Car-body plants and foundries need a floor-standing, six-axis industrial robot arm for spot welding and heavy handling. It takes over work with guns, grippers and castings that people can't lift at line pace. The plants run the robots in three shifts and repair them with their own fitters, so a stopped arm costs them more than the spare part. They want few kinds of spares, drives that can be changed with the robot standing in the line, and a quick return to the taught positions.

The arm works in water spray, dust and weld spatter. It must also reach behind itself, over its own shoulder. A separate cabinet supplies 400 V motor power and 24 V. Two cooling-water lines of 12 mm bore, one air line of 8 mm bore and a fieldbus must get from the floor to the upper arm, where three air valves are needed.

| Need | Target or limit |
|---|---|
| Volume | 1,500 a year |
| Payload | 175 kg, centred 300 mm ahead of the tool face |
| Reach to the wrist centre | 2.55 m |
| Travel, axes 1 to 6 | ±180°; +80/-65°; +70/-180°; ±300°; ±120°; ±300° |
| Speed, axes 1 to 6 | 100, 90, 90, 150, 120, 190°/s |
| Repeatability | ±0.2 mm |
| Mass, without process equipment | at most 1,900 kg |
| Sealing | IP67 |
| Floor plate, existing | eight 30 mm holes on an 800 mm circle, 7.5° each side of the diagonals |
| Tool face | ISO 9409-1-160-11-M12 |
| Exchange of any motor, robot in place | at most 4 hours |
| Works cost, without cabinet | at most €30,000 |

## Design

**What the load asks of each joint**

The payload weighs 175 × 9.81 = 1,717 N. With the arm stretched it hangs about 2.7 m ahead of axis 2, which makes 4.6 kNm. The arm's own weight adds an estimated 7 kNm. At axis 3 the payload makes 1,717 × 1.65 = 2.8 kNm. With the wrist bent square, its centre lies 500 mm from axes 4 and 5, so each must hold 860 Nm.

**An arm that can fold over its back**

A parallel linkage would let motor 3 sit at the shoulder, but its bars block the upper arm well before -180°. I choose a plain chain, with motor 3 at the elbow. The links are 320 mm forward to axis 2, 1,088 mm to axis 3, then 200 up and 1,142 along to the wrist centre. With axis 2 at its 80° limit, that reaches 320 + 1,088 × sin 80° + 1,159 = 2,550 mm, measured level. A lower arm of 1,075 mm would stay 12 mm short. The 13 mm more carry some 650 kg, from the elbow to the payload, and cost axis 2 650 × 9.81 × 0.013 = 83 Nm.

Motors 5 and 6 could sit behind the elbow and drive through nested shafts and bevel gears. They weigh only 8 and 6.5 kg, so carrying them in the wrist costs axis 3 about 14.5 × 9.81 × 1.0 = 140 Nm. That is cheaper than more gears, with their play and repairs.

**Taking the weight off axis 2**

Without help, motor 2 would hold more than 11 kNm against its 5.2. A counterweight giving 7.7 kNm at 0.7 m would weigh 1,100 kg and break the mass limit. Three nested compression springs do it instead, in a cylinder that swings on trunnions behind the shoulder. They pull 30 to 57 kN on a pin 135 mm from the axis. At +80° that gives 57 × 0.1344 = 7.7 kNm, and with the arm upright almost nothing. By estimate, motor 2 then holds at most 5.1 kNm.

The pin is 50 mm, of 42CrMo4. Between the arm's two walls it sees 57,000 × 62 × 75 / 137 = 1.9 kNm, or 158 MPa.

**Iron links**

The large links are ductile iron, sand cast and milled. Aluminium has about 0.4 of iron's stiffness. The lower arm's 15 mm wall would grow to some 36 mm, weigh nearly the same and cost more. Welded boxes need jigs, stress relief and many hours each, while at 1,500 a year patterns pay. The castings need 2° of draft and openings for their cores.

At its narrowest the lower arm is a box 250 mm deep and 215 wide. The drive's peak and the balancer together make 22.7 kNm, which gives 25 MPa, a tenth of the iron's yield. Stiffness sets its size, not strength.

**Six drives, five kinds of motor**

Axes 1 and 2 share one 30 Nm motor. Axes 1, 2, 3, 5 and 6 have bought cycloidal reducers, whose own bearings carry the joint. On axis 2 a second bearing, on a shaft in the frame's right cheek, shares the balancer's pull, and on axis 5 one on the wrist's right side helps to hold the hand.

| Axis | Ratio | Rated / peak, Nm | Motor at axis speed / its limit, rpm |
|---|---|---|---|
| 1 | 201.6 | 4,700 / 12,000 | 3,361 / 3,400 |
| 2 | 203.5 | 5,200 / 15,000 | 3,053 / 3,400 |
| 3 | 192.8 | 4,200 / 11,000 | 2,891 / 2,900 |
| 4 | 50.6 | 1,020 / 2,400 | 1,264 / 1,360 |
| 5 | 240.1 | 1,100 / 1,960 | 4,802 / 4,850 |
| 6 | 145.6 | 590 / 1,020 | 4,611 / 4,650 |

Axis 4 needs a hollow centre for the wrist cables. A large hollow reducer would do, but two spur stages cost less and leave a 52 mm passage. The gears are 16MnCr5, case hardened, and their flanks are ground. The last stage has 0.04 mm of play at 127.5 mm radius, or 0.16 mm at the load's centre with the wrist bent; the first stage adds 0.07 mm.

Screw friction carries the torque through the joints. At axis 2, twelve M16 screws at 110 kN each hold 12 × 110 × 0.12 × 0.112 = 17.7 kNm, against a 15 kNm peak.

**Stops for a full turn and more**

A fixed stop on axis 1 would steal its own width from the ±180°. So a steel horn rocks 16° each way in the base, and a 40 mm pin under the frame pushes it over. The pin gets about 2.4 mm past the middle before it is held. The drive's peak presses with 12,000 / 0.362 = 33 kN.

Axis 4 turns 600° in all. A loose slider lies half in a groove of the housing and half in one of the gear wheel, and travels half the range in each. Rubber dampers end axes 2, 3 and 5.

**Cables through the middle, hoses untwisted**

The harness rises through a 112 mm sleeve in axis 1, runs inside the lower arm and passes through the forearm. Axis 1 twists 640 mm of it by 180°, or 281° a metre, where the thickest cable bears 287°. Water and air hoses don't bear that, so each ends in a swivel above axis 1. They then go round the shoulder by a tray and a conduit to the upper arm, where the air feeds the valves.

Resolver signals go to a board in the frame, and a battery keeps the turn count. A second board has a brake-release button for each axis, so fitters can move a dead arm, once it is slung against dropping.

**How the rest is made**

Brackets and plates are laser cut and bent from S235, since 1,500 a year doesn't pay for press tools. Motor lids, gear covers and the wrist's cable cover are cast aluminium, shafts and pins turned, dampers moulded and gaskets die cut. Bearings, seals, valves, connectors and screws are bought.

**Building and mending it**

The base gets its reducer, gear housing and frame. The lower arm goes between the cheeks with the balancer already pinned to it. Two jack screws hold the springs compressed until the trunnion lugs are on. Upper arm and wrist are built on benches and screwed on.

Diamond pins clock the joints. Reamed holes on both sides of each joint take a mastering gauge, so a repaired arm finds its zero again, within a play still to be worked out. The oil of axis 1 drains by a hose to the connector plate.

**Check against the brief**

- **Volume:** the processes suit 1,500 a year.
- **Payload:** to be tested. Axis 2 holds an estimated 5.1 of 5.2 kNm. Axis 3, with the wrist's weight, is about at its 4.2 kNm, so long waits at full stretch belong to the brake. Both moments must be summed from weighed parts before release, and a weak motor enlarged.
- **Reach:** met, 2,550 mm measured level, with axis 2 at its 80° limit.
- **Travel:** met axis by axis. The controller must keep the upper arm off the balancer when axes 2 and 3 both lean back. Axis 6 has no hard stop.
- **Speed:** met, as tabled. Axis 3 has the least margin.
- **Repeatability:** to be tested, once all play is added up. Axis 4 alone has 0.23 mm, or ±0.12 mm.
- **Mass:** to be tested. The drawn pieces make 1,926 kg. Of that, 52 kg is too much, since the springs are drawn as full tubes, and some 15 kg is process equipment. The remaining 1,860 kg or so leave 40 kg for cables, oil, grease and the missing iron shoulders, so the first arm is to be weighed.
- **IP67:** missed in the connector bay. Its floor has six open 9 mm drains, so the sockets' rear contacts must be potted. The rest is to be tested. Joints have O-rings, lip seals, gaskets or sealant. The hoses' braid still needs a material that stands weld spatter.
- **Floor plate and tool face:** met, with eight 30 mm holes on 800 mm and eleven M12 on 160 mm.
- **Supply and process lines:** met, with two 12 mm water lines, 8 mm air, fieldbus and three valves.
- **Motor exchange:** to be tested. Motors 1 to 4 come out from outside, with the arm propped. The screws of motor 5 lie in its gear chamber, and those of motor 6 behind its reducer, so these two take longest. Reducer 1 can't be changed in the line until its screws, now under the base, are reached from above.
- **Cost:** not costed. The shared motor, iron castings, spur gears on axis 4 and laser-cut brackets serve it.
- **Three-shift life:** not shown. Fatigue of springs, gears and cables has to be calculated.
- **Spares:** open, with five kinds of motor and five of reducer. The buyer must say if that is few.

Three more weak spots remain. The cable twist in axis 1 has 2% in hand. The rubber dampers of axes 2 and 3 can't carry their drives' full peaks, and the screws inside them stand 20 mm above the cast iron blocks behind, so the screws would take the blow. The blocks must get iron shoulders beside the rubber, taller than the screws, to halt the arm. A crash test at full load, speed and drive peak has to show before release that the shoulders hold, and that the arm has room to get that far. The frame's thick right cheek may hold small shrinkage voids, so the first castings are to be cut up. The model doesn't have the iron shoulders yet: the lugs that strike the rubber have hardly any width beside it, so lugs and shoulders still have to be sized together, from the load of a crash.

design.py (build123d, millimetres) builds the pieces and their assembly, and ends with product, the parts list, where each made piece names the folder of its shop programs. Its other words: bodies: what moves as one, the first standing still; joins: how the copies of a body hold; joints: a tree, each at 0 in the pose drawn; flexible: thin and springy; stops: copies that meet at the end of a range; loops: pins that close a linkage; couples: gears, screws, belts and cables; followers: pushed along until they touch; springs: their two ends; order: each copy with the way it comes from, and how far; show: about six seconds of the product at work; stands: false if it is held, hung or bolted down; mounted: what a wall, door or bench holds; pushed: stays until it is moved on; carries: the load of its use; yearly: how many are made in a year; spec: the ratings, loads, sizes and flows of such a product; drives: what moves each axis; tools: tool points with their payload; harnesses: wires and cables with their ends, holds and runs, cut to length. Part 1 of 5:

FILE: design.py
"""Its front is -x and its left side -y."""
import math
from functools import cache
from typing import NamedTuple

from build123d import *


# ---------------------------------------------------------------- kinds of sizes
# An outline is a list of corners (u, v) or (u, v, radius): (x, y) seen along Z, (x, z) along Y, (y, z) along X.
# A profile is an outline of (radius, level) about an axis. A face such as "-Y" is the way that it looks.
def point(face, level, u=0, v=0):
    return Vector(*{"X": (level, u, v), "Y": (u, level, v), "Z": (u, v, level)}[face[-1]])


def normal(face):
    return point(face, -1 if face[0] == "-" else 1)


def facing(face, level=0, u=0, v=0):
    """A place on a face, with its z axis looking out."""
    return Location(Plane(point(face, level, u, v), x_dir=(0, 1, 0) if face[1] == "X" else (1, 0, 0), z_dir=normal(face)))


def polar(radius, angle, centre=(0, 0)):
    return centre[0] + radius * math.cos(math.radians(angle)), centre[1] + radius * math.sin(math.radians(angle))


def ring(radius, count, first=0, centre=(0, 0)):
    return [polar(radius, first + 360 * k / count, centre) for k in range(count)]


def grid(us, vs):
    return [(u, v) for u in us for v in vs]


def box(u0, u1, v0, v1, radius=0):
    return [(u0, v0, radius), (u1, v0, radius), (u1, v1, radius), (u0, v1, radius)]


def flipped(corners):
    return [(u, -v, *r) for u, v, *r in reversed(corners)]


def both_sides(corners):
    return corners + flipped(corners)


def sleeve(bore, outside, z0, z1, lead=0.5):
    """The profile of a plain ring with a lead-in on each edge."""
    a, b = bore / 2, outside / 2
    return [(a, z0 + lead), (a + lead, z0), (b - lead, z0), (b, z0 + lead), (b, z1 - lead), (b - lead, z1), (a + lead, z1), (a, z1 - lead)]


PITCH = {3: 0.5, 4: 0.7, 5: 0.8, 6: 1, 8: 1.25, 10: 1.5, 12: 1.75, 16: 2, 20: 2.5, 24: 3}
CLEARANCE = {3: 3.4, 4: 4.5, 5: 5.5, 6: 6.6, 8: 9, 10: 11, 12: 13.5, 16: 17.5}
HEAD = {3: (5.5, 2.5), 4: (7, 3), 5: (8.5, 4), 6: (10, 5), 8: (13, 6), 10: (16, 8), 12: (18, 10), 16: (24, 14)}  # ISO 4762: head, key
WASHERS = {8: (8.4, 16, 1.6), 16: (17, 28, 2.5)}  # ISO 7089 and ISO 7092: bore, outside, thickness


class Drilling(NamedTuple):
    """A hole of diameter d; with a pitch it is tapped so deep, and drilled three pitches further."""
    at: Vector
    way: Vector
    d: float
    depth: float
    pitch: float = 0
    reamed: bool = False


class Seat(NamedTuple):
    """A machined round pocket, from the level of its mouth to that of its floor."""
    face: str
    centre: tuple
    d: float
    mouth: float
    floor: float
    lead: float = 1


def holes(face, level, spots, d, depth, pitch=0, reamed=False):
    return [Drilling(point(face, level, *s), -normal(face), d, depth, pitch, reamed) for s in spots]


class Bolts(NamedTuple):
    """Screws whose heads bear at one level of a link, and pass through grip before their thread takes hold."""
    link: Location
    face: str
    level: float
    spots: list
    d: int
    length: float
    grip: float = 0
    sunk: float = 0
    fine: float = 0
    washer: float = 0

    def places(self):
        return [self.link * facing(self.face, self.level, *s) for s in self.spots]

    def bores(self, piece, start, d, depth, pitch=0):
        planes = [Plane((piece or self.link).inverse() * p) for p in self.places()]
        return [Drilling(p.origin - p.z_dir * start, -p.z_dir, d, depth, pitch) for p in planes]

    def clear(self, piece=None):
        return self.bores(piece, 0, CLEARANCE[self.d], self.grip + 1)

    def tapped(self, piece=None, depth=0):
        pitch = self.fine or PITCH[self.d]
        return self.bores(piece, self.grip, self.d, depth or math.ceil(self.length - self.grip + 2 * pitch), pitch)

    @property
    def skin(self):
        return self.level + (self.sunk if self.face[0] == "+" else -self.sunk)

    @property
    def bearing_d(self):
        return WASHERS[self.d][1] if self.washer and self.sunk else HEAD[self.d][0]

    def counterbores(self):
        return [Seat(self.face, s, self.bearing_d + 2, self.skin, self.level, 0) for s in self.spots]


SPOT_FACE, BLANK_LENGTH = 2, 6


def plugs(link, face, level, spots):
    """DIN 908 M16x1.5, on spot faces that are sunk into the skin at that level."""
    return Bolts(link, face, level + (-SPOT_FACE if face[0] == "+" else SPOT_FACE), spots, 16, 10, sunk=SPOT_FACE, fine=1.5)


def nipples(link, face, level, spots):
    return Bolts(link, face, level, spots, 6, 5.5)  # DIN 71412 A M6


def mounts(link, face, level, spots):
    return Bolts(link, face, level, spots, 6, 8)


def blanks(link, face, level, spots, d):
    return Bolts(link, face, level, spots, d, BLANK_LENGTH)  # blanking plugs in spare threads


def radial(axis, centre, radius, angle, level, d, depth, reamed=False):
    return [Drilling(point(axis, level, *polar(radius, angle, centre)), -point(axis, 0, *polar(1, angle)), d, depth, 0, reamed)]


GAUGE = (6, 8)  # a reamed hole on each side of a joint: they take the two pins of the mastering gauge when the axis is at zero


class Dowel(NamedTuple):
    """It stands half on each side of a joint face."""
    place: Location
    d: float
    length: float

    def hole(self, piece, way):
        face = Plane(piece.inverse() * self.place)
        return [Drilling(face.origin, face.z_dir * way, self.d, self.length / 2 + 1, reamed=True)]


OVERRUN = 1  # degrees from the end of a range to its damper


class Stop(NamedTuple):
    """A cast lug between two dampers; spread is the angle from its middle to the seat of the damper that it touches."""
    angle: float
    spread: float
    inner: float
    outer: float
    level: float
    height: float

    def lug(self, inner=0):
        corners = [Vector(r, way * self.height).rotate(Axis.Z, self.angle - way * self.spread) for way in (1, -1) for r in (inner or self.inner, self.outer)[::way]]
        return [(p.X, p.Y, 4) for p in corners]

    def seats(self, centre, low, high):
        return [Pos(point("Y", self.level, *centre)) * Rot(0, way * (self.spread + OVERRUN) - self.angle - turn, 0) * Pos((self.inner + self.outer) / 2, 0) * Rot(0, 90 - 90 * way, 0)
                for turn, way in ((low, 1), (high, -1))]


class Gear(NamedTuple):
    module: float
    teeth: int
    z0: float
    z1: float
    shift: float = 0
    backlash: float = 0.12  # off its teeth

    @property
    def radius(self):
        return self.module * self.teeth / 2

    @property
    def tip(self):
        return self.radius + self.module * (1 + self.shift)


def meshed(gear, centre, turn, mate, mate_centre):
    """The turn at which the mate's teeth stand in the gaps of the gear."""
    line = math.degrees(math.atan2(mate_centre[1] - centre[1], mate_centre[0] - centre[0]))
    return line + 180 + (180 + (line - turn) * gear.teeth) / mate.teeth


GROOVES = {2: (1.5, 2.65), 3: (2.5, 4.15)}  # an O-ring's cord, then depth and width of its groove


class ORing(NamedTuple):
    """It lies round a spigot of diameter d; or, with a way, in a face that looks that way along z, and d is its bore."""
    d: float
    level: float
    cord: float = 3
    way: int = 0

    @property
    def bore(self):
        return self.d if self.way else self.d - 2 * GROOVES[self.cord][0]

    @property
    def middle(self):
        return self.level - self.way * (GROOVES[self.cord][0] - self.cord / 2)

    @property
    def groove(self):
        (depth, width), r, z = GROOVES[self.cord], self.bore / 2, self.level
        return box(r, r + width, z, z - self.way * depth) if self.way else box(r, r + depth, z - width / 2, z + width / 2)


class Motor(NamedTuple):
    """The flange is at z = 0 and the shaft points to -z; a round motor has no flat."""
    width: float
    flat: float
    length: float
    bolt_radius: float
    screw: int
    spigot: float
    shaft: float
    reach: float
    gland: float = 0
    flange: float = 18

    @property
    def shoulder(self):
        return self.reach - 1.5 * self.shaft

    @property
    def seal(self):
        return ORing(self.spigot, -3, 2) if self.flat else ORing(self.width - 10, 0, 2, -1)

    def screws(self, at, length):
        return Bolts(at, "+Z", self.flange, ring(self.bolt_radius, 4, 45), self.screw, length, self.flange)


class Reducer(NamedTuple):
    """The output face is at z = 0 and the motor lies toward +z."""
    flange: float
    body: float
    output: float
    bore: float
    nose: float
    flange_from: float
    flange_to: float
    length: float
    cord: float
    seal_level: float
    face_bores: tuple = ()

    @property
    def seal(self):
        return ORing(self.body, self.seal_level, self.cord)

    @property
    def face_seals(self):
        return [ORing(d, 0, self.cord, -1) for d in self.face_bores]


class Strip(NamedTuple):
    """Bent sheet: its middle line seen along an axis, and its two edges on that axis."""
    axis: str
    line: list
    start: float
    end: float
    thickness: float = 3


# ---------------------------------------------------------------- axes
SHOULDER = (-320, 780)
LOWER_ARM, ELBOW_OFFSET, FOREARM, WRIST = 1088, 200, 1142, 200
POSE = (9, -65, 70, -25, 116, 0)
RANGES = ((-180, 180), (-65, 80), (-180, 70), (-300, 300), (-120, 120), (-300, 300))
SPEEDS = (100, 90, 90, 150, 120, 190)
CENTRE, ELBOW, TUBE = (0, 0), (0, LOWER_ARM), (0, ELBOW_OFFSET)

BASE = Location()
FRAME = Rot(0, 0, POSE[0])
LOWER = FRAME * Pos(point("Y", 0, *SHOULDER)) * Rot(0, -POSE[1], 0)
UPPER = LOWER * Pos(0, 0, LOWER_ARM) * Rot(0, -POSE[2], 0)
FORK = UPPER * Pos(-FOREARM, 0, ELBOW_OFFSET) * Rot(-POSE[3], 0, 0)
HAND = FORK * Rot(0, -POSE[4], 0)

DRAFT = 2
PRESS, HARD_PRESS, SLIP = 0.03, 0.09, 0.06  # on the diameter of a shaft
BUSHED = HARD_PRESS + SLIP  # a pressed bush closes by its interference
RING_PRESS, ALLOY_PRESS = 0.02, 0.05  # on the seat of a bearing ring: in iron or steel, and in aluminium, which still grips at 100 C
CLOSE = 0.02  # the play of the pilots that centre a motor on its gears
SHIM, FLOAT = 0.5, 1  # a shim sets the preload of taper bearings; the far bearing of a joint floats
GASKET, GASKET_GAP, FOAM, FOAM_GAP = 1, 0.8, 3, 2  # free and squeezed
FINE_BACKLASH, LAST_BACKLASH = 0.04, 0.02  # off each gear of axis 4, which has no reducer: in its first and in its last stage
# Beside a pilot or a round dowel, a diamond pin only clocks the joint. Its size, then the play of its head and the width of its two lands
DIAMONDS, DIAMOND_FLANK = {12: (SLIP, 1.5), 8: (0.04, 1)}, 35
K6, SHRUNK = 0.01, 0.02  # a motor's shaft over its size, and a pinion's bore under it
END_WASHERS = {32: (12, 14, 44, 4), 19: (6, 6.6, 22, 2)}  # shaft, then its DIN 332 centre thread, and bore, outside and thickness of the DIN 440 washer
KEYS = {19: (6, 2.8), 22: (6, 2.8), 32: (10, 3.3), 14: (5, 2.3)}  # DIN 6885: shaft, then width and depth in the hub
# across, along the axis, height; they are struck on the end, and stand on cast seats
DAMPER, SMALL_DAMPER, DAMPER_GRIP = (60, 54, 50), (40, 54, 40), 12
DAMPER_BUSH = [(4.5, 0), (6, 0), (6.4, 0.5), (6.4, DAMPER_GRIP - 2), (9.5, DAMPER_GRIP - 2), (9.5, DAMPER_GRIP), (4.5, DAMPER_GRIP)]

# ---------------------------------------------------------------- bought drives, with holes to the maker's order
MAIN_MOTOR = Motor(186, 100, 234, 107.5, 12, 130, 32, 92, 18)
ELBOW_MOTOR = Motor(172, 92, 214, 100, 12, 130, 32, 70, 17)
ROLL_MOTOR = Motor(140, 84, 194, 82.5, 8, 95, 19, 61, 14, 12)
TILT_MOTOR = Motor(110, 0, 188, 43, 8, 70, 19, 50)
TURN_MOTOR = Motor(98, 0, 180, 38, 6, 50, 14, 40)
MOTOR_SPIGOT, MOTOR_BOX, MOTOR_LID, LID_SEAT, LID_WASHER = 5.5, 38, 16, 10, 0.6
END_SHIELD, SEAM, TIE_POCKET = 14, 1.2, (58, 18)  # the pockets of the tie screws are measured from the motor's rear end
ON_GASKET = Pos(0, 0, GASKET_GAP)
SOCKET_GAP, SOCKET_BACK, GLAND_OUT = 11, 25, 16
REDUCER_1 = Reducer(570, 490, 380, 138, 15, 110, 135, 155, 3, 145)
REDUCER_2 = Reducer(395, 330, 280, 54, 12, 110, 145, 170, 3, 95, (180,))
REDUCER_3 = Reducer(325, 276, 250, 54, 12, 46, 76, 138, 3, 90, (106,))
REDUCER_5 = Reducer(221, 186, 160, 30.1, 20, 48, 62, 80, 2, 38, (148,))
REDUCER_6 = Reducer(183, 152, 128, 28, 7, 22, 40, 69.5, 2, 48)
RATIOS = {1: 37.34, 2: 203.5, 3: 192.75, 5: 102.17, 6: 145.61}

# ---------------------------------------------------------------- base
BASE_HALF, PLINTH_TOP, PAD_TOP, HUB_FLOOR, HUB_TOP, BAY_TOP, RIDGE_TOP = 378, 108, 85, 170, 176, 203, 172
PLINTH = both_sides([(-414, -130, 300), (-370, -295, 130), (-245, -BASE_HALF, 160), (520, -BASE_HALF, 30)])
BASE_CONE = [(0, 90), (368, 90), (366, 106), (285, 158, 60), (215, 163, 8), (212, HUB_TOP), (0, HUB_TOP)]
BAY = box(405, 740, -BASE_HALF, BASE_HALF)
BAY_RAKE = [(655, -1), (800, -1), (800, 230), (722, 230), (724, 170)]
BAY_ROOM, BAY_SLOT, BAY_FLOOR, BAY_WALL = box(462, 605, -322, 322, 20), box(625, 664, -335, 335, 10), 14, 625
BAY_HOLLOW, BAY_END = box(424, 605, -356, 356, 20), [(625, 16), (645, 16), (706, 168), (706, 186), (625, 186)]
BAY_WINDOW, BAY_DOOR = box(-215, 215, 55, 150, 15), box(-275, 275, 32, 168, 20)
RIDGE = box(190, 440, -190, 190, 70)
BASE_EAR = [(316, 70), (450, 70), (450, 196), (405, 198, 30), (372, 222, 36), (320, 214, 36)]
BASE_EAR_EYE, BASE_EAR_WIDE = (358, 176), (346, 372)
REAR_PAD = [(105, -470, 40), (335, -470, 40), (335, -338), (400, -338, 36), (400, -170, 50), (280, -160, 60), (105, -325, 60)]
FRONT_PAD = [(-520, -20, 80), (-520, -520, 80), (-20, -520, 80), (-150, -300, 80), (-300, -150, 80)]
FLOOR_BOLTS = [polar(400, 45 + 90 * k + side) for k in range(4) for side in (-7.5, 7.5)]
BASE_BUTTONS, SKIRT_RELIEF, SKIRT_GAP = [((228, -188), 158), ((34, 310), 149)], box(-190, 240, 356, 388, 6), 8
CAP_HOLE, BASE_CAP_SPOT, BASE_CAP_SEAT = 22, (308, -165), 173
BASE_ROOM = both_sides([(-396, -127, 280), (-354, -284, 110), (-240, -360, 140), (404, -360, 30)])
BASE_FOOT = box(366, 438, 26, 78, 24)
BASE_VAULTS = [box(-385, -200, -70, 70, 30), box(-75, 80, 200, 350, 30)]
BASE_DOME = [(0, 0), (300, 0), (298, 100, 30), (258, 137, 30), (0, 137)]
BASE_TUNNEL = box(-90, 90, BAY_FLOOR, 140, 20)
HORN_PIVOT, HORN_LEAN, HORN_INNER, HORN_THICK, HORN_DECK, HORN_STOP, HORN_FRONT = (0, 40), 16, -326, 40, 118, 74, -383
HORN_FLANK = [Vector(HORN_STOP - 0.02, height).rotate(Axis.Z, HORN_LEAN) for height in (45, 93)]  # it lies flat on the end of the pocket
HORN_SIDE = [(44, -35, 35), *[(p.X, p.Y, 20) for p in HORN_FLANK], (32, 233, 40), (54, 269, 6), (54, 287, 5)]
HORN = HORN_SIDE + [(-u, v, r) for u, v, r in reversed(HORN_SIDE)]
HORN_BOSS, HORN_POCKET = box(-130, 130, HORN_FRONT, -280, 22), box(-HORN_STOP, HORN_STOP, -368, -324, 2)
HORN_PLATE, HORN_SLOT = box(-118, 118, -379, -296, 12), box(-HORN_STOP - 3, HORN_STOP + 3, -369, -323, 2)
HORN_PIN_D, HORN_PIN_LENGTH, HORN_WALLS = 40, 89, [box(-108, 108, -400, -276, 16), box(-24, 24, -300, -254, 16)]
HORN_PIN = [(6.5, 0), *sleeve(13, HORN_PIN_D - SLIP, 0, HORN_PIN_LENGTH)[2:6], (6.5, HORN_PIN_LENGTH)]
HORN_AT = facing("-Y", HORN_INNER, *HORN_PIVOT) * Rot(0, 0, HORN_LEAN)
SHEET, PLATE = 3, 6
BAY_LID, BLANKING_PLATE, CONNECTOR_PLATE, CONNECTOR_THICK = box(443, 636, -344, 344, 6), box(378, 438, -42, 42, 6), box(-245, 245, 40, 162, 5), 5
POWER_SOCKET, SIGNAL_SOCKETS, MEDIA_INLETS = (0, 100), [(90, 100), (-170, 100), (180, 122)], [(135, 80), (135, 122), (180, 80)]
POWER_CUTOUT = box(-56, 56, 82.5, 117.5, 3)  # heavy-duty connector, size 24 B: 112 x 35, screws on 130 x 32
SWITCH, SWITCH_TOP, SWITCH_LEAD = box(322, 388, -118, -58, 8), 285, (355, 192)  # a plain block, low enough for the stop pin to pass
SWITCH_HEADS = [((-88, 275), 314), ((-88, 240), 264)]  # place and face: one reads the two cam blocks, the other the cam on the track
GUARD_POST, GUARD_POST_BEARING, GUARD_POST_TOP = box(282, 320, -22, 22, 8), -31, 256
LEVEL_PAD, LEVEL_PAD_TOP, LEVEL_PINS = box(-325, -250, 76, 136, 8), 168, grid((-305, -270), (106,))  # the datum for the levelling sensor
DRAIN_SPOT, DRAIN_DROP, DRAIN_REACH, DRAIN_OUTLET = polar(120, -28), 20, 30, (-112, 100)  # the oil of axis 1 leaves through carrier and base, and a hose to the bay
DRAIN_PORT, DRAIN_SEAL = plugs(BASE, "-Z", BASE_DOME[-1][1], [DRAIN_SPOT]), ORing(20, HUB_FLOOR, 2, 1)
BAY_UNIONS_AT = [facing("+X", BAY_WALL + CONNECTOR_THICK, *spot) for spot in (DRAIN_OUTLET, *MEDIA_INLETS)]
DOWEL_1 = Dowel(Pos(*polar(160, 15), HUB_FLOOR), 12, 28)
GROMMET_SPOT, GROMMET_FACE = (-205, 175), 411

LID_SCREWS = Bolts(BASE, "+Z", BAY_TOP + SHEET, grid((456, 612), (-332, 332)), 6, 16, SHEET)
BLANKING_SCREWS = Bolts(BASE, "+Z", BAY_TOP + SHEET, grid((408,), (-28, 28)), 6, 16, SHEET)
HORN_PLATE_SCREWS = Bolts(BASE, "+Z", HORN_DECK + SHEET, grid((-100, 100), (-340,)), 6, 16, SHEET)
HORN_SCREW = Bolts(BASE, "-Y", HORN_FRONT, [HORN_PIVOT], 12, 110, HORN_PIN_LENGTH)
CONNECTOR_SCREWS = Bolts(BASE, "+X", BAY_WALL + CONNECTOR_THICK, grid((-232, 232), (60, 142)), 6, 16, CONNECTOR_THICK)
SOCKET_SCREWS = Bolts(BASE, "+X", BAY_WALL + CONNECTOR_THICK + 5, grid((-65, 65), (84, 116)), 4, 10, 5)
SWITCH_SCREWS = Bolts(BASE, "+Z", SWITCH_TOP - 6, grid((338, 372), (-88,)), 6, 120, SWITCH_TOP - 6 - RIDGE_TOP, 6)
BASE_SCREWS = Bolts(BASE, "-Z", 139, ring(160, 12), 16, 55, 31, 2)
BASE_MOUNTS = [mounts(BASE, "-Z", 140, [(413, y)]) for y in (-18, 52)]
EARTH_SPOT, LOCK_WASHER, EARTH_LUG = (480, -130), 0.7, 0.8
EARTH_SCREW = Bolts(BASE, "+Z", BAY_FLOOR + LOCK_WASHER + EARTH_LUG, [EARTH_SPOT], 6, 12, LOCK_WASHER + EARTH_LUG)
BAY_DRAINS = grid((470, 570), (-310, 0, 310))
DRAIN_SINKS = holes("-Z", 0, BAY_DRAINS, 22, 4)
BASE_DRAINS = holes("-Z", 0, BAY_DRAINS, 9, BAY_FLOOR + 1) + holes("+Z", 152, grid((-300,), (-55, 55)), 9, 64)
BASE_SEATS = [Seat("+Z", CENTRE, REDUCER_1.output, HUB_TOP, HUB_FLOOR), Seat("+Z", CENTRE, 160, HUB_FLOOR, 164), Seat("+Z", CENTRE, 130, 164, 134)]
CENTRE_DOWEL = Dowel(Pos(*polar(74.5, 180), BASE_SEATS[1].floor), 5, 10)
DRAIN_SEAT = Seat("+Z", DRAIN_SPOT, DRAIN_SEAL.d + 2 * DRAIN_SEAL.cord + 0.5, HUB_FLOOR, HUB_FLOOR - GROOVES[DRAIN_SEAL.cord][0], 0)
BASE_SPOTFACES = [Seat("+Z", s, 48, PAD_TOP, 70, 0) for s in FLOOR_BOLTS] + BASE_SCREWS.counterbores() + DRAIN_PORT.counterbores() + [DRAIN_SEAT]
BASE_HOLES = (LID_SCREWS.tapped() + BLANKING_SCREWS.tapped() + HORN_PLATE_SCREWS.tapped() + CONNECTOR_SCREWS.tapped() + SWITCH_SCREWS.tapped()
              + holes("-Y", HORN_FRONT, [HORN_PIVOT], HORN_PIN_D, HORN_PIN_LENGTH - 0.3) + HORN_SCREW.tapped() + BASE_SCREWS.clear() + [h for b in BASE_MOUNTS for h in b.tapped()]
              + holes("+Z", 70, FLOOR_BOLTS, 30, 72) + holes("+Z", PAD_TOP, ring(400, 4, 45), 20, 30, PITCH[20])
              + holes("-Y", -BASE_HALF, [BASE_EAR_EYE], 36, 33) + holes("+Y", BASE_HALF, [BASE_EAR_EYE], 36, 33)
              + holes("-X", 405, [GROMMET_SPOT], 14, 60) + holes("-Z", 0, [EARTH_SPOT], 6, BAY_FLOOR + 2, PITCH[6]) + DRAIN_PORT.tapped(depth=33) + DOWEL_1.hole(BASE, -1)
              + holes("+Z", BASE_CAP_SEAT, [BASE_CAP_SPOT], CAP_HOLE, 8) + CENTRE_DOWEL.hole(BASE, -1)
              + holes("+Z", GUARD_POST_TOP, [polar(301, GUARD_POST_BEARING)], *GAUGE, reamed=True) + holes("+Z", LEVEL_PAD_TOP, LEVEL_PINS, *GAUGE, reamed=True))

# ---------------------------------------------------------------- axis 1
TABLE_JOINT, TABLE_TOP, HOUSING_FOOT, HOUSING_ROOF, MOTOR_1_SEAT = 410, 450, 305, 404, 452
CENTRE_GEAR, PINION_1 = Gear(4, 108, 0, 32), Gear(4, 20, 0, 36)
CENTRE_GEAR_LEVEL, MOTOR_1_BEARING = 344, -84
MOTOR_1_SPOT = polar(CENTRE_GEAR.radius + PINION_1.radius, MOTOR_1_BEARING)
MOTOR_1_PAD = box(MOTOR_1_SPOT[0] - 92, MOTOR_1_SPOT[0] + 92, MOTOR_1_SPOT[1] - 92, MOTOR_1_SPOT[1] + 92, 14)
MOTOR_1_WINDOW = box(MOTOR_1_SPOT[0] - 95, MOTOR_1_SPOT[0] + 95, MOTOR_1_SPOT[1] - 95, MOTOR_1_SPOT[1] + 95, 16)
REDUCER_1_AT, MOTOR_1_AT = Pos(0, 0, HUB_FLOOR), FRAME * Pos(*MOTOR_1_SPOT, MOTOR_1_SEAT) * Rot(0, 0, -90)
CENTRE_GEAR_AT = FRAME * Pos(0, 0, CENTRE_GEAR_LEVEL)
ROTOR_1_AT = MOTOR_1_AT * Rot(0, 0, 90 + meshed(CENTRE_GEAR, CENTRE, 0, PINION_1, MOTOR_1_SPOT))
CENTRE_GEAR_BLANK = [(75, 1), (76, 0), (CENTRE_GEAR.tip, 0), (CENTRE_GEAR.tip, 32), (192, 32), (186, 14), (75, 14)]
INPUT_HUB = [(69, 140.1), (100, 140.1), (100, 174), (74.97, 174), (74.97, 184), (69, 184)]
# A steel tube, pinned to the base, closes the oil bath inside; the lip seal runs on its hardened and ground top, in a collar above the drained roof.
# A plastic sleeve lines the tube for the cables, and its brim keeps water and grit off the seal
CENTRE_BORE, CENTRE_D, CENTRE_FOOT, CENTRE_FLANGE, SEAL_TRACK, CENTRE_TOP = 120, 130, 135, BASE_SEATS[1].floor, 385, 412
CENTRE_SEAL, SEAL_COLLAR, SLEEVE_BORE, BRIM, BRIM_TOP, BRIM_ROOM = (CENTRE_D, 160, 12), 176, 112, 178, 417, 4
CENTRE_TUBE = [(CENTRE_BORE / 2, CENTRE_FOOT), (64, CENTRE_FOOT), (64.95, CENTRE_FOOT + 1), (64.95, CENTRE_FLANGE), (79.8, CENTRE_FLANGE), (79.8, HUB_FLOOR), (68.85, HUB_FLOOR), (68.85, 183),
               (65.5, 187), (65.5, SEAL_TRACK - 2), (CENTRE_D / 2, SEAL_TRACK), (CENTRE_D / 2, CENTRE_TOP - 4), (63, CENTRE_TOP), (CENTRE_BORE / 2, CENTRE_TOP)]
CABLE_SLEEVE = [(SLEEVE_BORE / 2, CENTRE_FOOT - 1), (58, CENTRE_FOOT - 3), (59, CENTRE_FOOT - 3), (59.7, CENTRE_FOOT - 1), (59.7, SEAL_TRACK - 3), ((CENTRE_BORE + HARD_PRESS) / 2, SEAL_TRACK),
                ((CENTRE_BORE + HARD_PRESS) / 2, CENTRE_TOP), (BRIM / 2, CENTRE_TOP), (BRIM / 2, BRIM_TOP - 2), (70, BRIM_TOP), (59, BRIM_TOP), (SLEEVE_BORE / 2, BRIM_TOP - 3)]
ROOF_DRAIN, ROOF_DRAIN_BEARINGS = box(240, 330, -10, 10), (-22.5, 97.5, 217.5)
SLEEVE_SEAL = ORing(REDUCER_1.bore, 177)
HOUSING_RADIUS, HOUSING_FLANGE, HOUSING_FLANGE_FOOT = 288, 321, 384
HOUSING_ROOM = [(0, 280), (242, 280), (240, 388, 5), (0, 388)]
HOUSING_RIB, STOP_LUG, CAM_PAD = box(270, 319, -10, 10, 6), box(-42, 42, 270, 402, 36), box(250, 294, -98, 98, 8)
STOP_SPOT, STOP_LUG_FOOT, STOP_PIN_D, STOP_PIN_FOOT, STOP_PIN_TOP = (0, 362), 336, 40, 289, 389
STOP_PIN = [(0, STOP_PIN_FOOT), *sleeve(0, STOP_PIN_D + HARD_PRESS, STOP_PIN_FOOT, STOP_PIN_TOP, 1.5)[2:6], (0, STOP_PIN_TOP)]
CAM_BEARINGS, CAM_LEVEL, CAM_SEAT = (-74, 135), 298, 294
CAM_BLOCK = both_sides([(0, -108), (11, -108, 2), (13, -58, 10), (25, -42, 4)])
CAM_HEIGHT = 58
CAMS_AT = [FRAME * Rot(0, 0, a) * Pos(CAM_SEAT, 0, CAM_LEVEL) for a in CAM_BEARINGS]
CAM_SCREWS = [Bolts(at, "+X", 4, grid((-80, 80), (19,)), 8, 20, 4, 10) for at in CAMS_AT]
TRACK_FOOT, TRACK_PITCH, TRACKS = 204, 12, 6
CAM_TRACK = [(245, TRACK_FOOT), (263, TRACK_FOOT),
             *[(r, TRACK_FOOT + TRACK_PITCH * k + dz) for k in range(1, TRACKS) for r, dz in ((263, -2), (258, -2), (258, 2), (263, 2))],
             (263, TRACK_FOOT + TRACK_PITCH * TRACKS), (245, TRACK_FOOT + TRACK_PITCH * TRACKS)]
TRACK_SWEEP = 350
TRACK_SCREWS = [Bolts(FRAME * Rot(0, 0, a), "+X", 263, [(0, 240)], 6, 30, 18) for a in (6, 118, 232, 344)]
TRACK_CAM, TRACK_CAM_BEARING, TRACK_CAM_HALF = box(263, 269, 210, 260), -76, 46
TRACK_CAM_AT = FRAME * Rot(0, 0, TRACK_CAM_BEARING)
TRACK_CAM_SCREWS = Bolts(TRACK_CAM_AT, "+X", 265, grid((0,), (222, 246)), 4, 10, 2, 4)
HOUSING_SCREWS = Bolts(FRAME, "+Z", 395, ring(266, 12, MOTOR_1_BEARING + 15)[1:-1], 12, 110, 90, 15)
FRAME_SCREW_SEAT = HOUSING_FLANGE_FOOT + WASHERS[16][2]  # hardened washers lie flush in spot faces
FRAME_SCREWS = Bolts(FRAME, "-Z", FRAME_SCREW_SEAT, [polar(303, a) for a in (-37.5, -7.5, 37.5, 52.5, 67.5, 112.5, 157.5, 172.5, 187.5, 232.5)], 16, 50, TABLE_JOINT - FRAME_SCREW_SEAT,
                     WASHERS[16][2], washer=WASHERS[16][2])
CENTRE_GEAR_SCREWS = Bolts(CENTRE_GEAR_AT, "+Z", 14, ring(88, 6), 8, 25, 14)
MOTOR_1_SCREWS = MAIN_MOTOR.screws(MOTOR_1_AT, 40)
HOUSING_PLUGS = plugs(FRAME, "+Z", HOUSING_ROOF, [polar(230, -50), (-60, 190)])  # a dipstick passes the centre gear at the first
FRAME_DOWELS = [polar(303, a) for a in (7.5, 148)]
FRAME_DOWEL, FRAME_DIAMOND = [Dowel(FRAME * Pos(*spot, TABLE_JOINT - 1), 12, 28) for spot in FRAME_DOWELS]
HOUSING_SEATS = [Seat("-Z", CENTRE, REDUCER_1.body + 0.15, HOUSING_FOOT, 327), Seat("+Z", CENTRE, CENTRE_SEAL[1], TABLE_JOINT, TABLE_JOINT - CENTRE_SEAL[2]),
                 Seat("+Z", MOTOR_1_SPOT, MAIN_MOTOR.spigot, MOTOR_1_SEAT, MOTOR_1_SEAT - 6), Seat("-Z", STOP_SPOT, STOP_PIN_D, STOP_LUG_FOOT, STOP_PIN_TOP)]
HOUSING_HOLES = (HOUSING_SCREWS.clear() + FRAME_SCREWS.clear() + MOTOR_1_SCREWS.tapped(FRAME) + HOUSING_PLUGS.tapped(depth=20)
                 + [h for b in CAM_SCREWS for h in b.tapped(FRAME)] + holes("+Z", TABLE_JOINT, FRAME_DOWELS, 12, 16, reamed=True)
                 + radial("Z", CENTRE, HOUSING_FLANGE, GUARD_POST_BEARING, 396, *GAUGE, True))

# ---------------------------------------------------------------- frame and axis 2
TABLE = [(-150, -368, 60), (215, -368, 110), (324, -200, 200), (324, 125, 320), (170, 330, 100), (170, 420, 12), (-205, 420, 12), (-205, 290, 60), (-326, 130, 200), (-326, -170, 100)]
WALL_OUT, WALL_IN, DRUM_IN, DRUM_RADIUS, CHEEK_IN, CHEEK_OUT, CHEEK_BOSS = -76, -28, 35, 248, 392, 434, 442
COVER_SEAT, MOTOR_2_SEAT, REDUCER_2_FACE, FOOT_FACE = -80, -100, 110, 450
TABLE_RELIEF = [(288, 455), (340, 455), (340, 421), (297, 421, 6)]  # for the swing of the balancer
LEFT_WALL = [(-290, 430), (190, 430), (190, 520, 30), (208, 545, 30), (208, 748, 20), (-35, 748, 110), (-72, 890, 200), (-125, 965, 30), (-120, 1040, 38),
             (-200, 1040, 38), (-235, 1005, 30), (-330, 1048, 30), (-400, 1000), (-400, 600), (-262, 540, 40)]
LIFTING_EYES, LIFTING_SOCKETS = [(-160, 1000), (-322, 1022)], grid((-66, 118), (429,))
RIGHT_CHEEK = [(-200, 415, 40), (172, 415, 20), (172, 500, 40), (222, 540, 20), (222, 744, 20), (-110, 785, 400), (-290, 888, 110), (-404, 838, 85), (-386, 630, 60)]
CHEEK_PANEL = [(-392, 850, 68), (-290, 868, 70), (-128, 785, 55), (-128, 672, 55), (-235, 690, 60), (-280, 722, 30), (-392, 700, 62)]
CHEEK_SWELL = [(-380, 740, 20), (-225, 720, 20), (-172, 608, 90), (-208, 452, 12), (-368, 638, 40)]
FRAME_BLANKS = [blanks(FRAME, "+Y", CHEEK_OUT + 4, [(-247, 794)], 8), blanks(FRAME, "-Y", TABLE[0][1], [(26, 432)], 12)]
CHEEK_FEET, CHEEK_BUTTONS = [(-140, 385), (127, 385)], [(-12, 510), (205, 572), (-290, 565), (-130, 590)]
CABLE_PORT, CABLE_PORT_D = (-158, 498), 80
WING, WING_POCKET, WING_FLOOR, WING_TOP = box(-388, -206, -280, -70, 34), box(-372, -222, -264, -88, 20), 426, 496
WING_LID = [(-388, -280, 34), (-206, -280, 34), (-206, -100, 6), (-222, -82, 6), (-372, -82, 6), (-388, -100, 6)]
WING_PORT, WING_ENTRY, WING_GROMMET = box(-366, -296, 434, 482, 12), (-331, 466), (-88, -76)
WING_SEAT, WING_CAP_SPOT = WING_TOP + FOAM_GAP, (-323, -178)
HOLE_CAPS_AT = [Pos(*BASE_CAP_SPOT, BASE_CAP_SEAT), *[FRAME * facing("-Y", TABLE[0][1], *spot) for spot in LIFTING_SOCKETS], FRAME * Pos(*WING_CAP_SPOT, WING_SEAT + SHEET)]
TRUNNION, BALANCER_PLANE, LUG_SEAT, LUG_SPAN, LUG_HALF = (288, 635), 215, 228, 195, 20
EYE = (131, -31)  # the balancer's pin in the heel of the lower arm
ACCESS = (SHOULDER[0] + EYE[0], SHOULDER[1] + EYE[1])
AXIS_2 = FRAME * facing("-Y", 0, *SHOULDER)
REDUCER_2_AT, OUTPUT_2_AT = AXIS_2 * Pos(0, 0, -REDUCER_2_FACE), LOWER * facing("-Y", REDUCER_2_FACE)
COVER_2_AT, MOTOR_2_AT = AXIS_2 * Pos(0, 0, -COVER_SEAT), AXIS_2 * Pos(0, 0, -MOTOR_2_SEAT)
# A ring centres the cover on the rear pilot of the reducer itself; the spigot in the frame has play, and only carries the O-ring
COVER_2_RING = [(REDUCER_2.body / 2 + dr, z) for dr, z in ((0, -12), (0, -28), (1, -29), (11, -29), (12, -28), (12, -12))]
SHOULDER_COVER = [(65, -12), *COVER_2_RING, (200.9, -12), (201.9, -11), (201.9, 0), (228, 0), (228, 8), (226, 10), (203, 10), (196, 17), (138, 17), (135, 20), (66, 20), (65, 19)]
COVER_2_SEAL = ORing(404, -6)
SUPPORT_FLOOR, SUPPORT_TIP, SUPPORT_SEAT = 302, 60 - RING_PRESS, 80.05  # H7/r6: the shaft is put in cold, and its tip slides in the bearing
SUPPORT_SHAFT = [(0, SUPPORT_FLOOR - 3), (29, SUPPORT_FLOOR - 3), (SUPPORT_TIP / 2, SUPPORT_FLOOR), (SUPPORT_TIP / 2, 336 + FLOAT), (36, 336 + FLOAT), (36, 370), (39, 370), (SUPPORT_SEAT / 2, 373),
                 (SUPPORT_SEAT / 2, CHEEK_BOSS), (56, CHEEK_BOSS), (56, 448), (54, 450), (36, 450), (34, 453), (0, 453)]
SUPPORT_HOLES = holes("+Z", 453, [CENTRE], 20, 30, PITCH[20])
LUGS_AT = [FRAME * facing(inward, BALANCER_PLANE + side * LUG_SPAN, *TRUNNION) for inward, side in (("+Y", -1), ("-Y", 1))]
LUG = both_sides([(LUG_SEAT - TRUNNION[0] - 3, -100, 3), (-24, -100, 5), (-24, -63, 5), (63, -63, 62)])
BUSH_SEAT, BUSH_FACE = LUG_HALF - 3, LUG_HALF + 0.2
LUG_SEATS = [Seat("+Z", CENTRE, 70, LUG_HALF, BUSH_SEAT, 0), Seat("+Z", CENTRE, 55, BUSH_SEAT, -LUG_HALF - 1)]
LUG_BUSH = [*sleeve(45, 55 + HARD_PRESS, -LUG_HALF, BUSH_SEAT + 1, 1)[:5], (34, BUSH_SEAT), (34, BUSH_FACE), (23.5, BUSH_FACE), (22.5, BUSH_FACE - 1)]
LUG_SCREWS = [Bolts(at, "+X", -26, grid((-83, 83), (0,)), 16, 60, 34, 3) for at in LUGS_AT]
REDUCER_2_SCREWS = Bolts(REDUCER_2_AT, "+Z", REDUCER_2.flange_to, ring(182, 16), 12, 55, 35)
OUTPUT_2_SCREWS = Bolts(OUTPUT_2_AT, "+Z", 156, [polar(112, a + b) for a in (47, 167, 287) for b in (-27, -9, 9, 27)], 16, 180, 156, 14)
COVER_2_SCREWS = Bolts(COVER_2_AT, "+Z", 10, [polar(216, a + b) for a in (0, 90, 180, 270) for b in (-20, 0, 20)], 8, 25, 10)
MOTOR_2_SCREWS = MAIN_MOTOR.screws(MOTOR_2_AT, 35)
COVER_2_PLUGS = plugs(COVER_2_AT, "+Z", 17 + SPOT_FACE, ring(154, 2, 110))  # on the turned face
STOP_2 = Stop(110, 22, 180, 242, 71, DAMPER[2])
DAMPERS_2, ABUTMENT, ABUTMENT_TOP = STOP_2.seats(SHOULDER, *RANGES[1]), [(-30, -60, 16), (30, -60, 16), (34, 0, 3), (-34, 0, 3)], 100
DOWEL_2 = Dowel(OUTPUT_2_AT * Pos(*polar(112, 107)), 12, 28)
WING_SCREWS = Bolts(FRAME, "+Z", WING_SEAT + SHEET, grid((-379, -215), (-238, -116)), 5, 12, SHEET + FOAM_GAP)
FRAME_MOUNTS = [mounts(FRAME, "+Y", WALL_IN, [(-2, 740)]), mounts(FRAME, "+Z", TABLE_TOP, [(-255, 145)]), mounts(FRAME, "+Y", WALL_IN, [(148, 670)])]
# The hoses rise through axis 1 to three swivels, between the wall and the balancer
SWIVEL_LEVEL, SWIVEL_SPOTS, SWIVEL_ENDS = 660, grid((48, 82, 116), (6,)), (-34, 30)
SWIVEL_BRACKET = Strip("X", [(WALL_IN + SHEET / 2, 610), (WALL_IN + SHEET / 2, SWIVEL_LEVEL - SHEET / 2), (26, SWIVEL_LEVEL - SHEET / 2)], 30, 134)
SWIVELS_AT = [FRAME * Pos(*spot, SWIVEL_LEVEL) for spot in SWIVEL_SPOTS]
SWIVEL_SCREWS = Bolts(FRAME, "+Y", WALL_IN + SHEET, grid((65, 99), (624,)), 8, 16, SHEET)
FRAME_CLAMP_AT = FRAME * facing("+Y", CHEEK_OUT, 26, 664) * Rot(0, 0, 90)
CABLE_WELL = box(-56, 56, -27, 51, 38)
# The tray carries the process lines behind the table; it lies low enough for the swing of the balancer
TRAY_LEVEL, TRAY_THICK = 350, 5
TRAY_TABS = [Strip("Y", [(x + TRAY_THICK / 2, top), (x + TRAY_THICK / 2, TRAY_LEVEL + TRAY_THICK / 2), (x + 4 * TRAY_THICK, TRAY_LEVEL + TRAY_THICK / 2)], y - 22, y + 22, TRAY_THICK)
             for x, y, top in ((172, 410, 474), (326, 0, 446))]
TRAY_INSIDE, TRAY_OUTSIDE = [(262, 388, 20), (360, 230, 20), (360, 22, 5)], [(410, -22, 10), (410, 245, 30), (292, 432, 30)]
TRAY_SCREWS = [Bolts(FRAME, "+X", tab.line[0][0] + TRAY_THICK / 2, [((tab.start + tab.end) / 2, tab.line[0][1] - 16)], 8, 20, TRAY_THICK) for tab in TRAY_TABS]
FRAME_SEATS = [Seat("-Y", SHOULDER, COVER_2_SEAL.d, COVER_SEAT, 0), Seat("-Y", SHOULDER, REDUCER_2.body, 0, DRUM_IN + 1), Seat("+Y", SHOULDER, 80, CHEEK_BOSS, 369)]

# ---------------------------------------------------------------- boards, in the wing of the frame
BOARD_THICK, STANDOFF = 1.6, 10
MEASURING_BOARD, MEASURING_AT = box(-65, 65, -38, 38, 3), FRAME * Pos(-297, -219, WING_FLOOR + STANDOFF)
BRAKE_BOARD, BRAKE_AT = box(-24, 24, -74, 74, 3), FRAME * Pos(-256, -176, WING_SEAT - STANDOFF - BOARD_THICK)
MEASURING_SCREWS = Bolts(MEASURING_AT, "+Z", BOARD_THICK, grid((-60, 60), (-33, 10)), 3, 6, BOARD_THICK)
MEASURING_POSTS = Bolts(MEASURING_AT, "+Z", -STANDOFF, MEASURING_SCREWS.spots, 3, 3)
BRAKE_SCREWS = Bolts(BRAKE_AT, "-Z", 0, grid((-19, 19), (-48, 48)), 3, 6, BOARD_THICK)
BRAKE_POSTS = Bolts(BRAKE_AT, "-Z", BOARD_THICK + STANDOFF, BRAKE_SCREWS.spots, 3, 3)
HEADER_DEPTH, PEG_AHEAD, PEG_IN = 9, 4.32, 2.14  # Micro-Fit 3.0, from pin 1
MEASURING_HEADERS, BRAKE_HEADERS = [(8, 21), (22, -57), (22, -18)], [(6, 34), (24, 14)]  # poles, place of pin 1 along the edge
CELL_SPOT, CELL_PEGS = (40, -18), (-8.475, 8.475)  # the holder of a CR123A
BUTTONS = [(6, 22 * k - 55) for k in range(6)]
BUTTON_CAP, BUTTON_CAP_HEIGHT, BUTTON_WELL, BUTTON_SKIN = box(-36, 36, -90, 90, 35), 12, 17, (6, 7.5)
BUTTON_CAP_ROOMS = [box(-27, -9, v - 16, v + 16, 4) for v in (-54, -18, 18, 54)]
BUTTON_CAP_AT = BRAKE_AT * Pos(0, 0, BOARD_THICK + STANDOFF + SHEET)

# ---------------------------------------------------------------- balancer: z runs from its trunnions to the rear
EYE_SPOT = polar(math.hypot(*EYE), math.degrees(math.atan2(EYE[1], EYE[0])) + POSE[1], SHOULDER)
EYE_REACH = math.dist(EYE_SPOT, TRUNNION)
BALANCER_TILT = math.degrees(math.asin((EYE_SPOT[1] - TRUNNION[1]) / EYE_REACH))
BALANCER = FRAME * Pos(point("Y", BALANCER_PLANE, *TRUNNION)) * Rot(0, BALANCER_TILT, 0) * facing("+X")
ROD = BALANCER * Pos(0, 0, -EYE_REACH)
CAN_NOSE, CAN_FLOOR, CAN_MOUTH = -395, -333, 122
CAN = [(0, CAN_NOSE), (55, CAN_NOSE), (60, -358, 12), (171, -352, 42), (171, 92, 8), (197, 98, 5), (197, CAN_MOUTH), (0, CAN_MOUTH)]
CAN_ROOM = [(0, CAN_FLOOR), (159, CAN_FLOOR, 4), (159, CAN_MOUTH + 60), (0, CAN_MOUTH + 60)]
CAN_EAR, CAN_EAR_EYE = [(165, box(-9.5, 9.5, -160, -80, 6)), (208, box(-7, 7, -141, -99, 6))], (189, -120)
TRUNNION_D, TRUNNION_SHOULDER, TRUNNION_END = 45 - BUSHED, 174.5, 212

CAN_SEATS = [Seat("-Z", CENTRE, 84, CAN_NOSE, CAN_FLOOR + 1), Seat("+Z", CENTRE, 324, CAN_MOUTH, 114)]
CAN_COVER = [(20, 108), (21, 107), (40, 107), (44, 117), (161, 117), (161.95, 118), (161.95, CAN_MOUTH), (197, CAN_MOUTH), (197, 137), (194, 140), (125, 140), (105, 154), (20, 154)]
CAN_SCREWS = Bolts(BALANCER, "+Z", 140, ring(184, 12, 15), 10, 35, 18)
JACK_PLUGS = plugs(BALANCER, "+Z", 154 + SPOT_FACE, ring(64, 2))  # two jack screws in their place push the piston forward, and take the springs off eye and lugs
GUIDE_SCREWS = Bolts(BALANCER, "-Z", CAN_NOSE - 7, ring(48, 3, 90), 5, 16, 7)
WIPER, GREASE_LEVEL, GREASE_GROOVE = (70, 78, 5), -380, (40.5, 4.15)
GUIDE_RING = [(35, GUIDE_SCREWS.level + WIPER[2]), (WIPER[1] / 2, GUIDE_SCREWS.level + WIPER[2]), (WIPER[1] / 2, GUIDE_SCREWS.level + 0.5), (WIPER[1] / 2 + 0.5, GUIDE_SCREWS.level),
              (54, GUIDE_SCREWS.level), (54, CAN_NOSE), *sleeve(70, 84 - SLIP, CAN_NOSE - 1, CAN_NOSE + 55, 1)[3:]]
CAN_NIPPLES = [nipples(BALANCER, "+X", TRUNNION_END, [CENTRE]), nipples(BALANCER, "-X", -TRUNNION_END, [CENTRE]), nipples(BALANCER, "+X", 57.7, [(0, GREASE_LEVEL)])]
BAR_D, ROD_D = 40 - BUSHED, 70 - SLIP
GUIDE_BAR = [(0, -140), (18, -140), (BAR_D / 2, -136), (BAR_D / 2, 104), (20 + HARD_PRESS / 2, 107), (20 + HARD_PRESS / 2, 154), (24, 154), (24, 158), (23, 159), (0, 159)]
ROD_TIP, ROD_RELIEF, ROD_SHOULDER, ROD_COLLAR, PISTON_FACE, ROD_END, PISTON_BACK = 48, 79, 84, 580, 586, 590, 604  # from the eye
ROD_THREAD, ROD_NECK = (30, 2), 13.4
PISTON_ROD = [(0, ROD_TIP), (13.5, ROD_TIP), (15, ROD_TIP + 1.5), (15, ROD_RELIEF), (ROD_NECK, ROD_RELIEF), (ROD_NECK, ROD_SHOULDER), (33, ROD_SHOULDER), (ROD_D / 2, 86), (ROD_D / 2, 530),
              (35 + PRESS / 2, 534), (35 + PRESS / 2, ROD_COLLAR), (39.5, ROD_COLLAR), (39.5, ROD_END), (25, ROD_END), (24, ROD_END - 1), (24, 550), (22, 550), (22, 335), (0, 335)]
ROD_BUSH = sleeve(40, 48 + HARD_PRESS, 550, ROD_END)
# outside, wire, active coils, free length. Their ends are closed and ground square, and the three pull with 30 to 57 kN
COILS = OUTER_SPRING, MIDDLE_SPRING, INNER_SPRING = (304, 32, 6, 588), (226, 26, 7.25, 524), (160, 19, 9.5, 482)
# On the seat and on the piston each spring stands on a step of its own, and the next step centres it, 7 clear of its neighbours
SPRING_FLOOR, SPRING_STEP, SPRING_PLAY = CAN_FLOOR + 6, 10, 1
SPRING_STEPS = [(outside / 2 - wire - SPRING_PLAY - dr, SPRING_STEP * k + dz) for k, (outside, wire, *_) in enumerate(COILS) for dr, dz in ((0, 0), (0, SPRING_STEP - 1), (1, SPRING_STEP))]
SPRING_SEAT = [(36, CAN_FLOOR - 6), (41, CAN_FLOOR - 6), (41.9, CAN_FLOOR - 5), (41.9, CAN_FLOOR), (153, CAN_FLOOR), (154, CAN_FLOOR + 1), (154, SPRING_FLOOR),
               *[(r, SPRING_FLOOR + dz) for r, dz in SPRING_STEPS], (36, SPRING_FLOOR + 3 * SPRING_STEP)]
PISTON_HUB = SPRING_STEPS[-3][0]
PISTON = [(35, 547), (36, 546), (PISTON_HUB - 3, 546), (PISTON_HUB, 549), *[(r, PISTON_FACE - dz) for r, dz in SPRING_STEPS[-3::-1]], (154, PISTON_FACE), (154, 599), (80, PISTON_BACK), (48, PISTON_BACK),
          (46, ROD_COLLAR), (36, ROD_COLLAR), (35, ROD_COLLAR - 1)]
ROD_EYE = [(-58, -58, 57), (58, -58, 57), (58, 30, 40), (34, 62, 20), (34, ROD_SHOULDER), (-34, ROD_SHOULDER), (-34, 62, 20), (-58, 30, 40)]
EYE_HALF, EYE_BEARING = 26, 28
EYE_AT = ROD * facing("+X")
EYE_SEATS = [Seat("+Z", CENTRE, 90 - RING_PRESS, EYE_HALF, -EYE_BEARING / 2), Seat("+Z", CENTRE, 82, -EYE_BEARING / 2, -EYE_HALF - 1, 0)]
EYE_HOLES = holes("+Y", ROD_SHOULDER, [CENTRE], ROD_THREAD[0], 48, ROD_THREAD[1])
SPRING_ENDS = [(SPRING_FLOOR + SPRING_STEP * k, PISTON_FACE - SPRING_STEP * k) for k in range(len(COILS))]  # on the balancer, and on the rod
SPRING_LENGTHS = [top - EYE_REACH - foot for foot, top in SPRING_ENDS]

# ---------------------------------------------------------------- lower arm
ARM_PARTING, ARM_RIGHT, ARM_RIM, ARM_WALL = 278, 335, 338, 15
HEEL_FACE, HEAD_FACE, REDUCER_3_FACE, HEAD_RECESS, FORK_GAP = 104, 264, 270, 308, (153, 290)
# along the arm: front, back, left side, bevel of the front right edge
ARM_ROWS = [(-70, -50, 50, 118, 18), (0, -122, 92, 117, 22), (80, -178, 100, 116, 30), (170, -203, 78, 116, 36), (290, -210, 40, 120, 40), (400, -198, 78, 132, 42), (520, -174, 130, 147, 44),
            (650, -158, 166, 153, 44), (800, -153, 197, 153, 44), (963, -158, 212, 153, 40), (1063, -150, 196, 153, 30), (1123, -135, 160, 153, 24), (1173, -100, 105, 153, 20)]
HEEL_EAR = [(-104, -104, 100), (190, -92, 56), (190, 22, 50), (60, 110, 60), (-104, 110, 100)]
HEEL_LOBE = box(40, 188, -88, 26, 56)
HEEL_SLOT = [(-270, -220), (260, -220), (260, 170), (40, 128, 60), (-60, 95, 60), (-270, 95)]
# The slot ends in an arch in the front and the rear wall, with a radius at the heel and one at the ear
HEEL_FILLET, EAR_FILLET, EAR_WALL = 40, 15, box(FORK_GAP[1], ARM_RIM, 0, 78)
# The left wall keeps the heel's thickness past the reducer's screws, whose holes are blind, and behind the stop lug, whose root is flared
HEEL_WALL, LUG_FLARE, LUG_ROOT = [(100, 0), (FORK_GAP[0], 0), (FORK_GAP[0], 255, 100), (130, 370), (100, 370)], 103, 122
HEAD_RADIUS, HEEL_RADIUS = 156, 162
ELBOW_SCOOP = [(0, 100), (330, 100), (245, HEAD_FACE + 4, 30), (0, HEAD_FACE + 4)]
ARM_PORT, ARM_PORT_D = (-50, 490), 104
ARM_BUTTONS, LEFT_BUTTONS, LEFT_BUTTON_FACE, ARM_RIB, ARM_RIB_FACE = grid((-62, 90), (510,)), [(-119, 380), (34, 372)], 125, box(-140, 35, 556, 580, 11), 140
HEAD_BEARINGS, HEAD_BUTTON = (28, 148, 268), (7, LOWER_ARM + 75)
HEAD_POCKET = [(56, -15, 20), (74, -42, 30), (106, -61, 11), (133, 0, 118), (106, 61, 11), (74, 42, 30), (56, 15, 20)]  # the milled seat of a cluster of screws
ARM_BLANKS = [blanks(LOWER, "-Y", ARM_RIB_FACE, [(23, 568)], 8), blanks(LOWER, "+Y", ARM_RIM, ARM_BUTTONS, 12), blanks(LOWER, "+Y", HEAD_RECESS + 5, [HEAD_BUTTON], 12)]
ARM_CLAMP_AT = LOWER * facing("+Y", ARM_RIM, 28, 825)
ARM_MOUNTS = mounts(LOWER, "-Y", 270, [(-50, 490)])
OUTPUT_3_AT = LOWER * facing("-Y", REDUCER_3_FACE, *ELBOW)
OUTPUT_3_SCREWS = Bolts(LOWER, "+Y", HEAD_RECESS, [polar(r, a + step * (k - (n - 1) / 2), ELBOW) for a in HEAD_BEARINGS for r, n, step in ((110, 5, 12), (89, 4, 15), (68, 2, 20)) for k in range(n)],
                        10, 55, HEAD_RECESS - REDUCER_3_FACE, 2)
ARM_PLUG = plugs(LOWER, "+Y", HEAD_RECESS + 2, [ELBOW])
DOWEL_3 = Dowel(OUTPUT_3_AT * Pos(*polar(100, 88)), 12, 28)
STOP_3 = Stop(205, 25, 170, 212, 231, SMALL_DAMPER[2])
DAMPERS_3, STOP_RIB = STOP_3.seats(CENTRE, -RANGES[2][1], -RANGES[2][0]), [(STOP_3.inner, 130), (STOP_3.outer, 130), (STOP_3.outer, 259, 4), (STOP_3.inner, 259, 4)]
SYNC_BEARING, SYNC_HALF, SYNC_RADII = 230, 28, (138, 160)
SYNC_TAB = [(*polar(r, SYNC_BEARING + a), 2) for r, a in ((119, -17), (150, -15), (150, -3), (119, -1))]
SYNC_SCREWS = Bolts(LOWER, "+Y", FORK_GAP[0] + SHEET, [polar(r, SYNC_BEARING + a) for r, a in grid((128, 144), (-12.5, -5.5))], 5, 12, SHEET)
PIN_AT = LOWER * facing("+Y", 0, *EYE)
# The bearing lies between two spacers, and the pin's shoulder beside the ear
SPACER_STEP, PIN_SHOULDER = BALANCER_PLANE + EYE_BEARING / 2 - FORK_GAP[0], 2 * BALANCER_PLANE - FORK_GAP[0] + FLOAT / 2
EYE_PIN = [(0, 120), (24, 120), (24.99, 122), (24.99, PIN_SHOULDER), (29, PIN_SHOULDER), (30 - SLIP / 2, PIN_SHOULDER + 1.5), (30 - SLIP / 2, ARM_RIM), (49, ARM_RIM), (49, 345), (48, 346), (0, 346)]
PIN_SPACER = sleeve(50.2, 60, FORK_GAP[0] + 0.3, BALANCER_PLANE - EYE_BEARING / 2 - 0.3)
PIN_SCREWS = Bolts(PIN_AT, "+Z", 346, ring(40, 2, 90), 8, 25, 8)
GUARD = box(139, 160, ARM_RIM, ARM_RIM + 5)
GUARD_FROM, GUARD_SWEEP = 30, 110
GUARD_SCREWS = Bolts(LOWER, "+Y", ARM_RIM + 5, [polar(147, a, ELBOW) for a in (40, 85, 130)], 5, 16, 5)
# The pin's bore opens in the reducer's seat, so each screw of the heel is sealed by an O-ring of its own, held in a recess with grease
HEEL_SEAL = ORing(20, 0, 2, 1)
HEEL_SEAL_SEATS = [Seat("-Y", spot, HEEL_SEAL.d + 2 * HEEL_SEAL.cord + 0.5, REDUCER_2_FACE, REDUCER_2_FACE + GROOVES[HEEL_SEAL.cord][0], 0) for spot in OUTPUT_2_SCREWS.spots]
ARM_SEATS = [Seat("-Y", CENTRE, REDUCER_2.output, HEEL_FACE, REDUCER_2_FACE), Seat("-Y", ELBOW, REDUCER_3.output, HEAD_FACE, REDUCER_3_FACE),
             Seat("-Y", EYE, 50, HEEL_FACE, FORK_GAP[0] + 1, 0), Seat("+Y", CENTRE, 110 - RING_PRESS, ARM_RIM, SUPPORT_FLOOR), Seat("+Y", EYE, 60, ARM_RIM, FORK_GAP[1] - 1)]

# ---------------------------------------------------------------- arm housing, axes 3 and 4
MOTOR_3_SEAT, DRUM_BACK, DRUM_FACE, BARREL_NOSE, MOTOR_4_SEAT, CASE_FLOOR, CASE_FACE, CAP_SEAT = 96, 101, 194, -237, 124, 166, 222, 292
CASE_FRONT = 144
BARREL = [(0, BARREL_NOSE), (108, BARREL_NOSE), (110, -80, 20), (95, -55, 30), (95, 95, 45), (135, 146), (0, 146)]
ELBOW_DRUM = [(0, DRUM_BACK), (178, DRUM_BACK, 22), (180, DRUM_FACE - 3), (164, DRUM_FACE - 3), (164, DRUM_FACE), (0, DRUM_FACE)]
ELBOW_WEB = [(-222, 250, 20), (-222, 110, 40), (-150, 20, 20), (-110, 96, 20), (150, 96, 18), (150, 250, 20)]
WEB_ROOM = [(-184, 228, 10), (-184, 100, 20), (-152, 62, 10), (-124, 114, 20), (118, 114, 14), (118, 228, 14)]
GEAR_CASE = [(147, 110, 70), (147, 295, 70), (75, 368, 50), (-130, 368, 50), (-288, 232, 50), (-288, 44, 36), (85, 44, 50)]
GEAR_ROOM = [(134, 130, 90), (134, 275, 90), (62, 348, 60), (-122, 348, 50), (-268, 222, 50), (-268, 64, 50), (66, 64, 70)]
COVER_DOME = [(0, CASE_FACE), (146, CASE_FACE), (140, 278, 14), (118, CAP_SEAT), (0, CAP_SEAT)]
SIDE_PAD, SIDE_PAD_FACE = box(-190, -76, 132, 262, 10), -114
STRAP_PAD, STRAP_PLATE, STRAP_FACE = box(-204, -156, 240, 274, 6), box(-234, -156, 254, 274, 3), 100  # hoses may be strapped to its free end
STRAP_SCREWS = Bolts(UPPER, "+Y", STRAP_FACE + SHEET, grid((-192, -168), (263,)), 8, 16, SHEET)
STAND_BOSSES, STAND_INSIDE = [[(x - 24, 270), (x + 24, 270), (x + 11, 336, 8), (x - 11, 336, 8)] for x in (-74, 16, 104)], (-48, 68)
REAR_CAP, REAR_CAP_ROOM = [(0, 0), (114, 0), (111, 68, 14), (0, 78)], [(0, 0), (104, 0), (102, 63, 9), (0, 72)]
CAP_NOTCH, CAP_GROMMET, CAP_ENTRY = [(-26, 0), (26, 0), (23, 54, 12), (-23, 54, 12)], (-112, -100), (0, 34)
COVER_STEP, COVER_STEP_TOP = [(0, 336, 20), (-84, 328, 40), (-244, 196, 40), (-244, 88, 34), (0, 72, 20)], 278
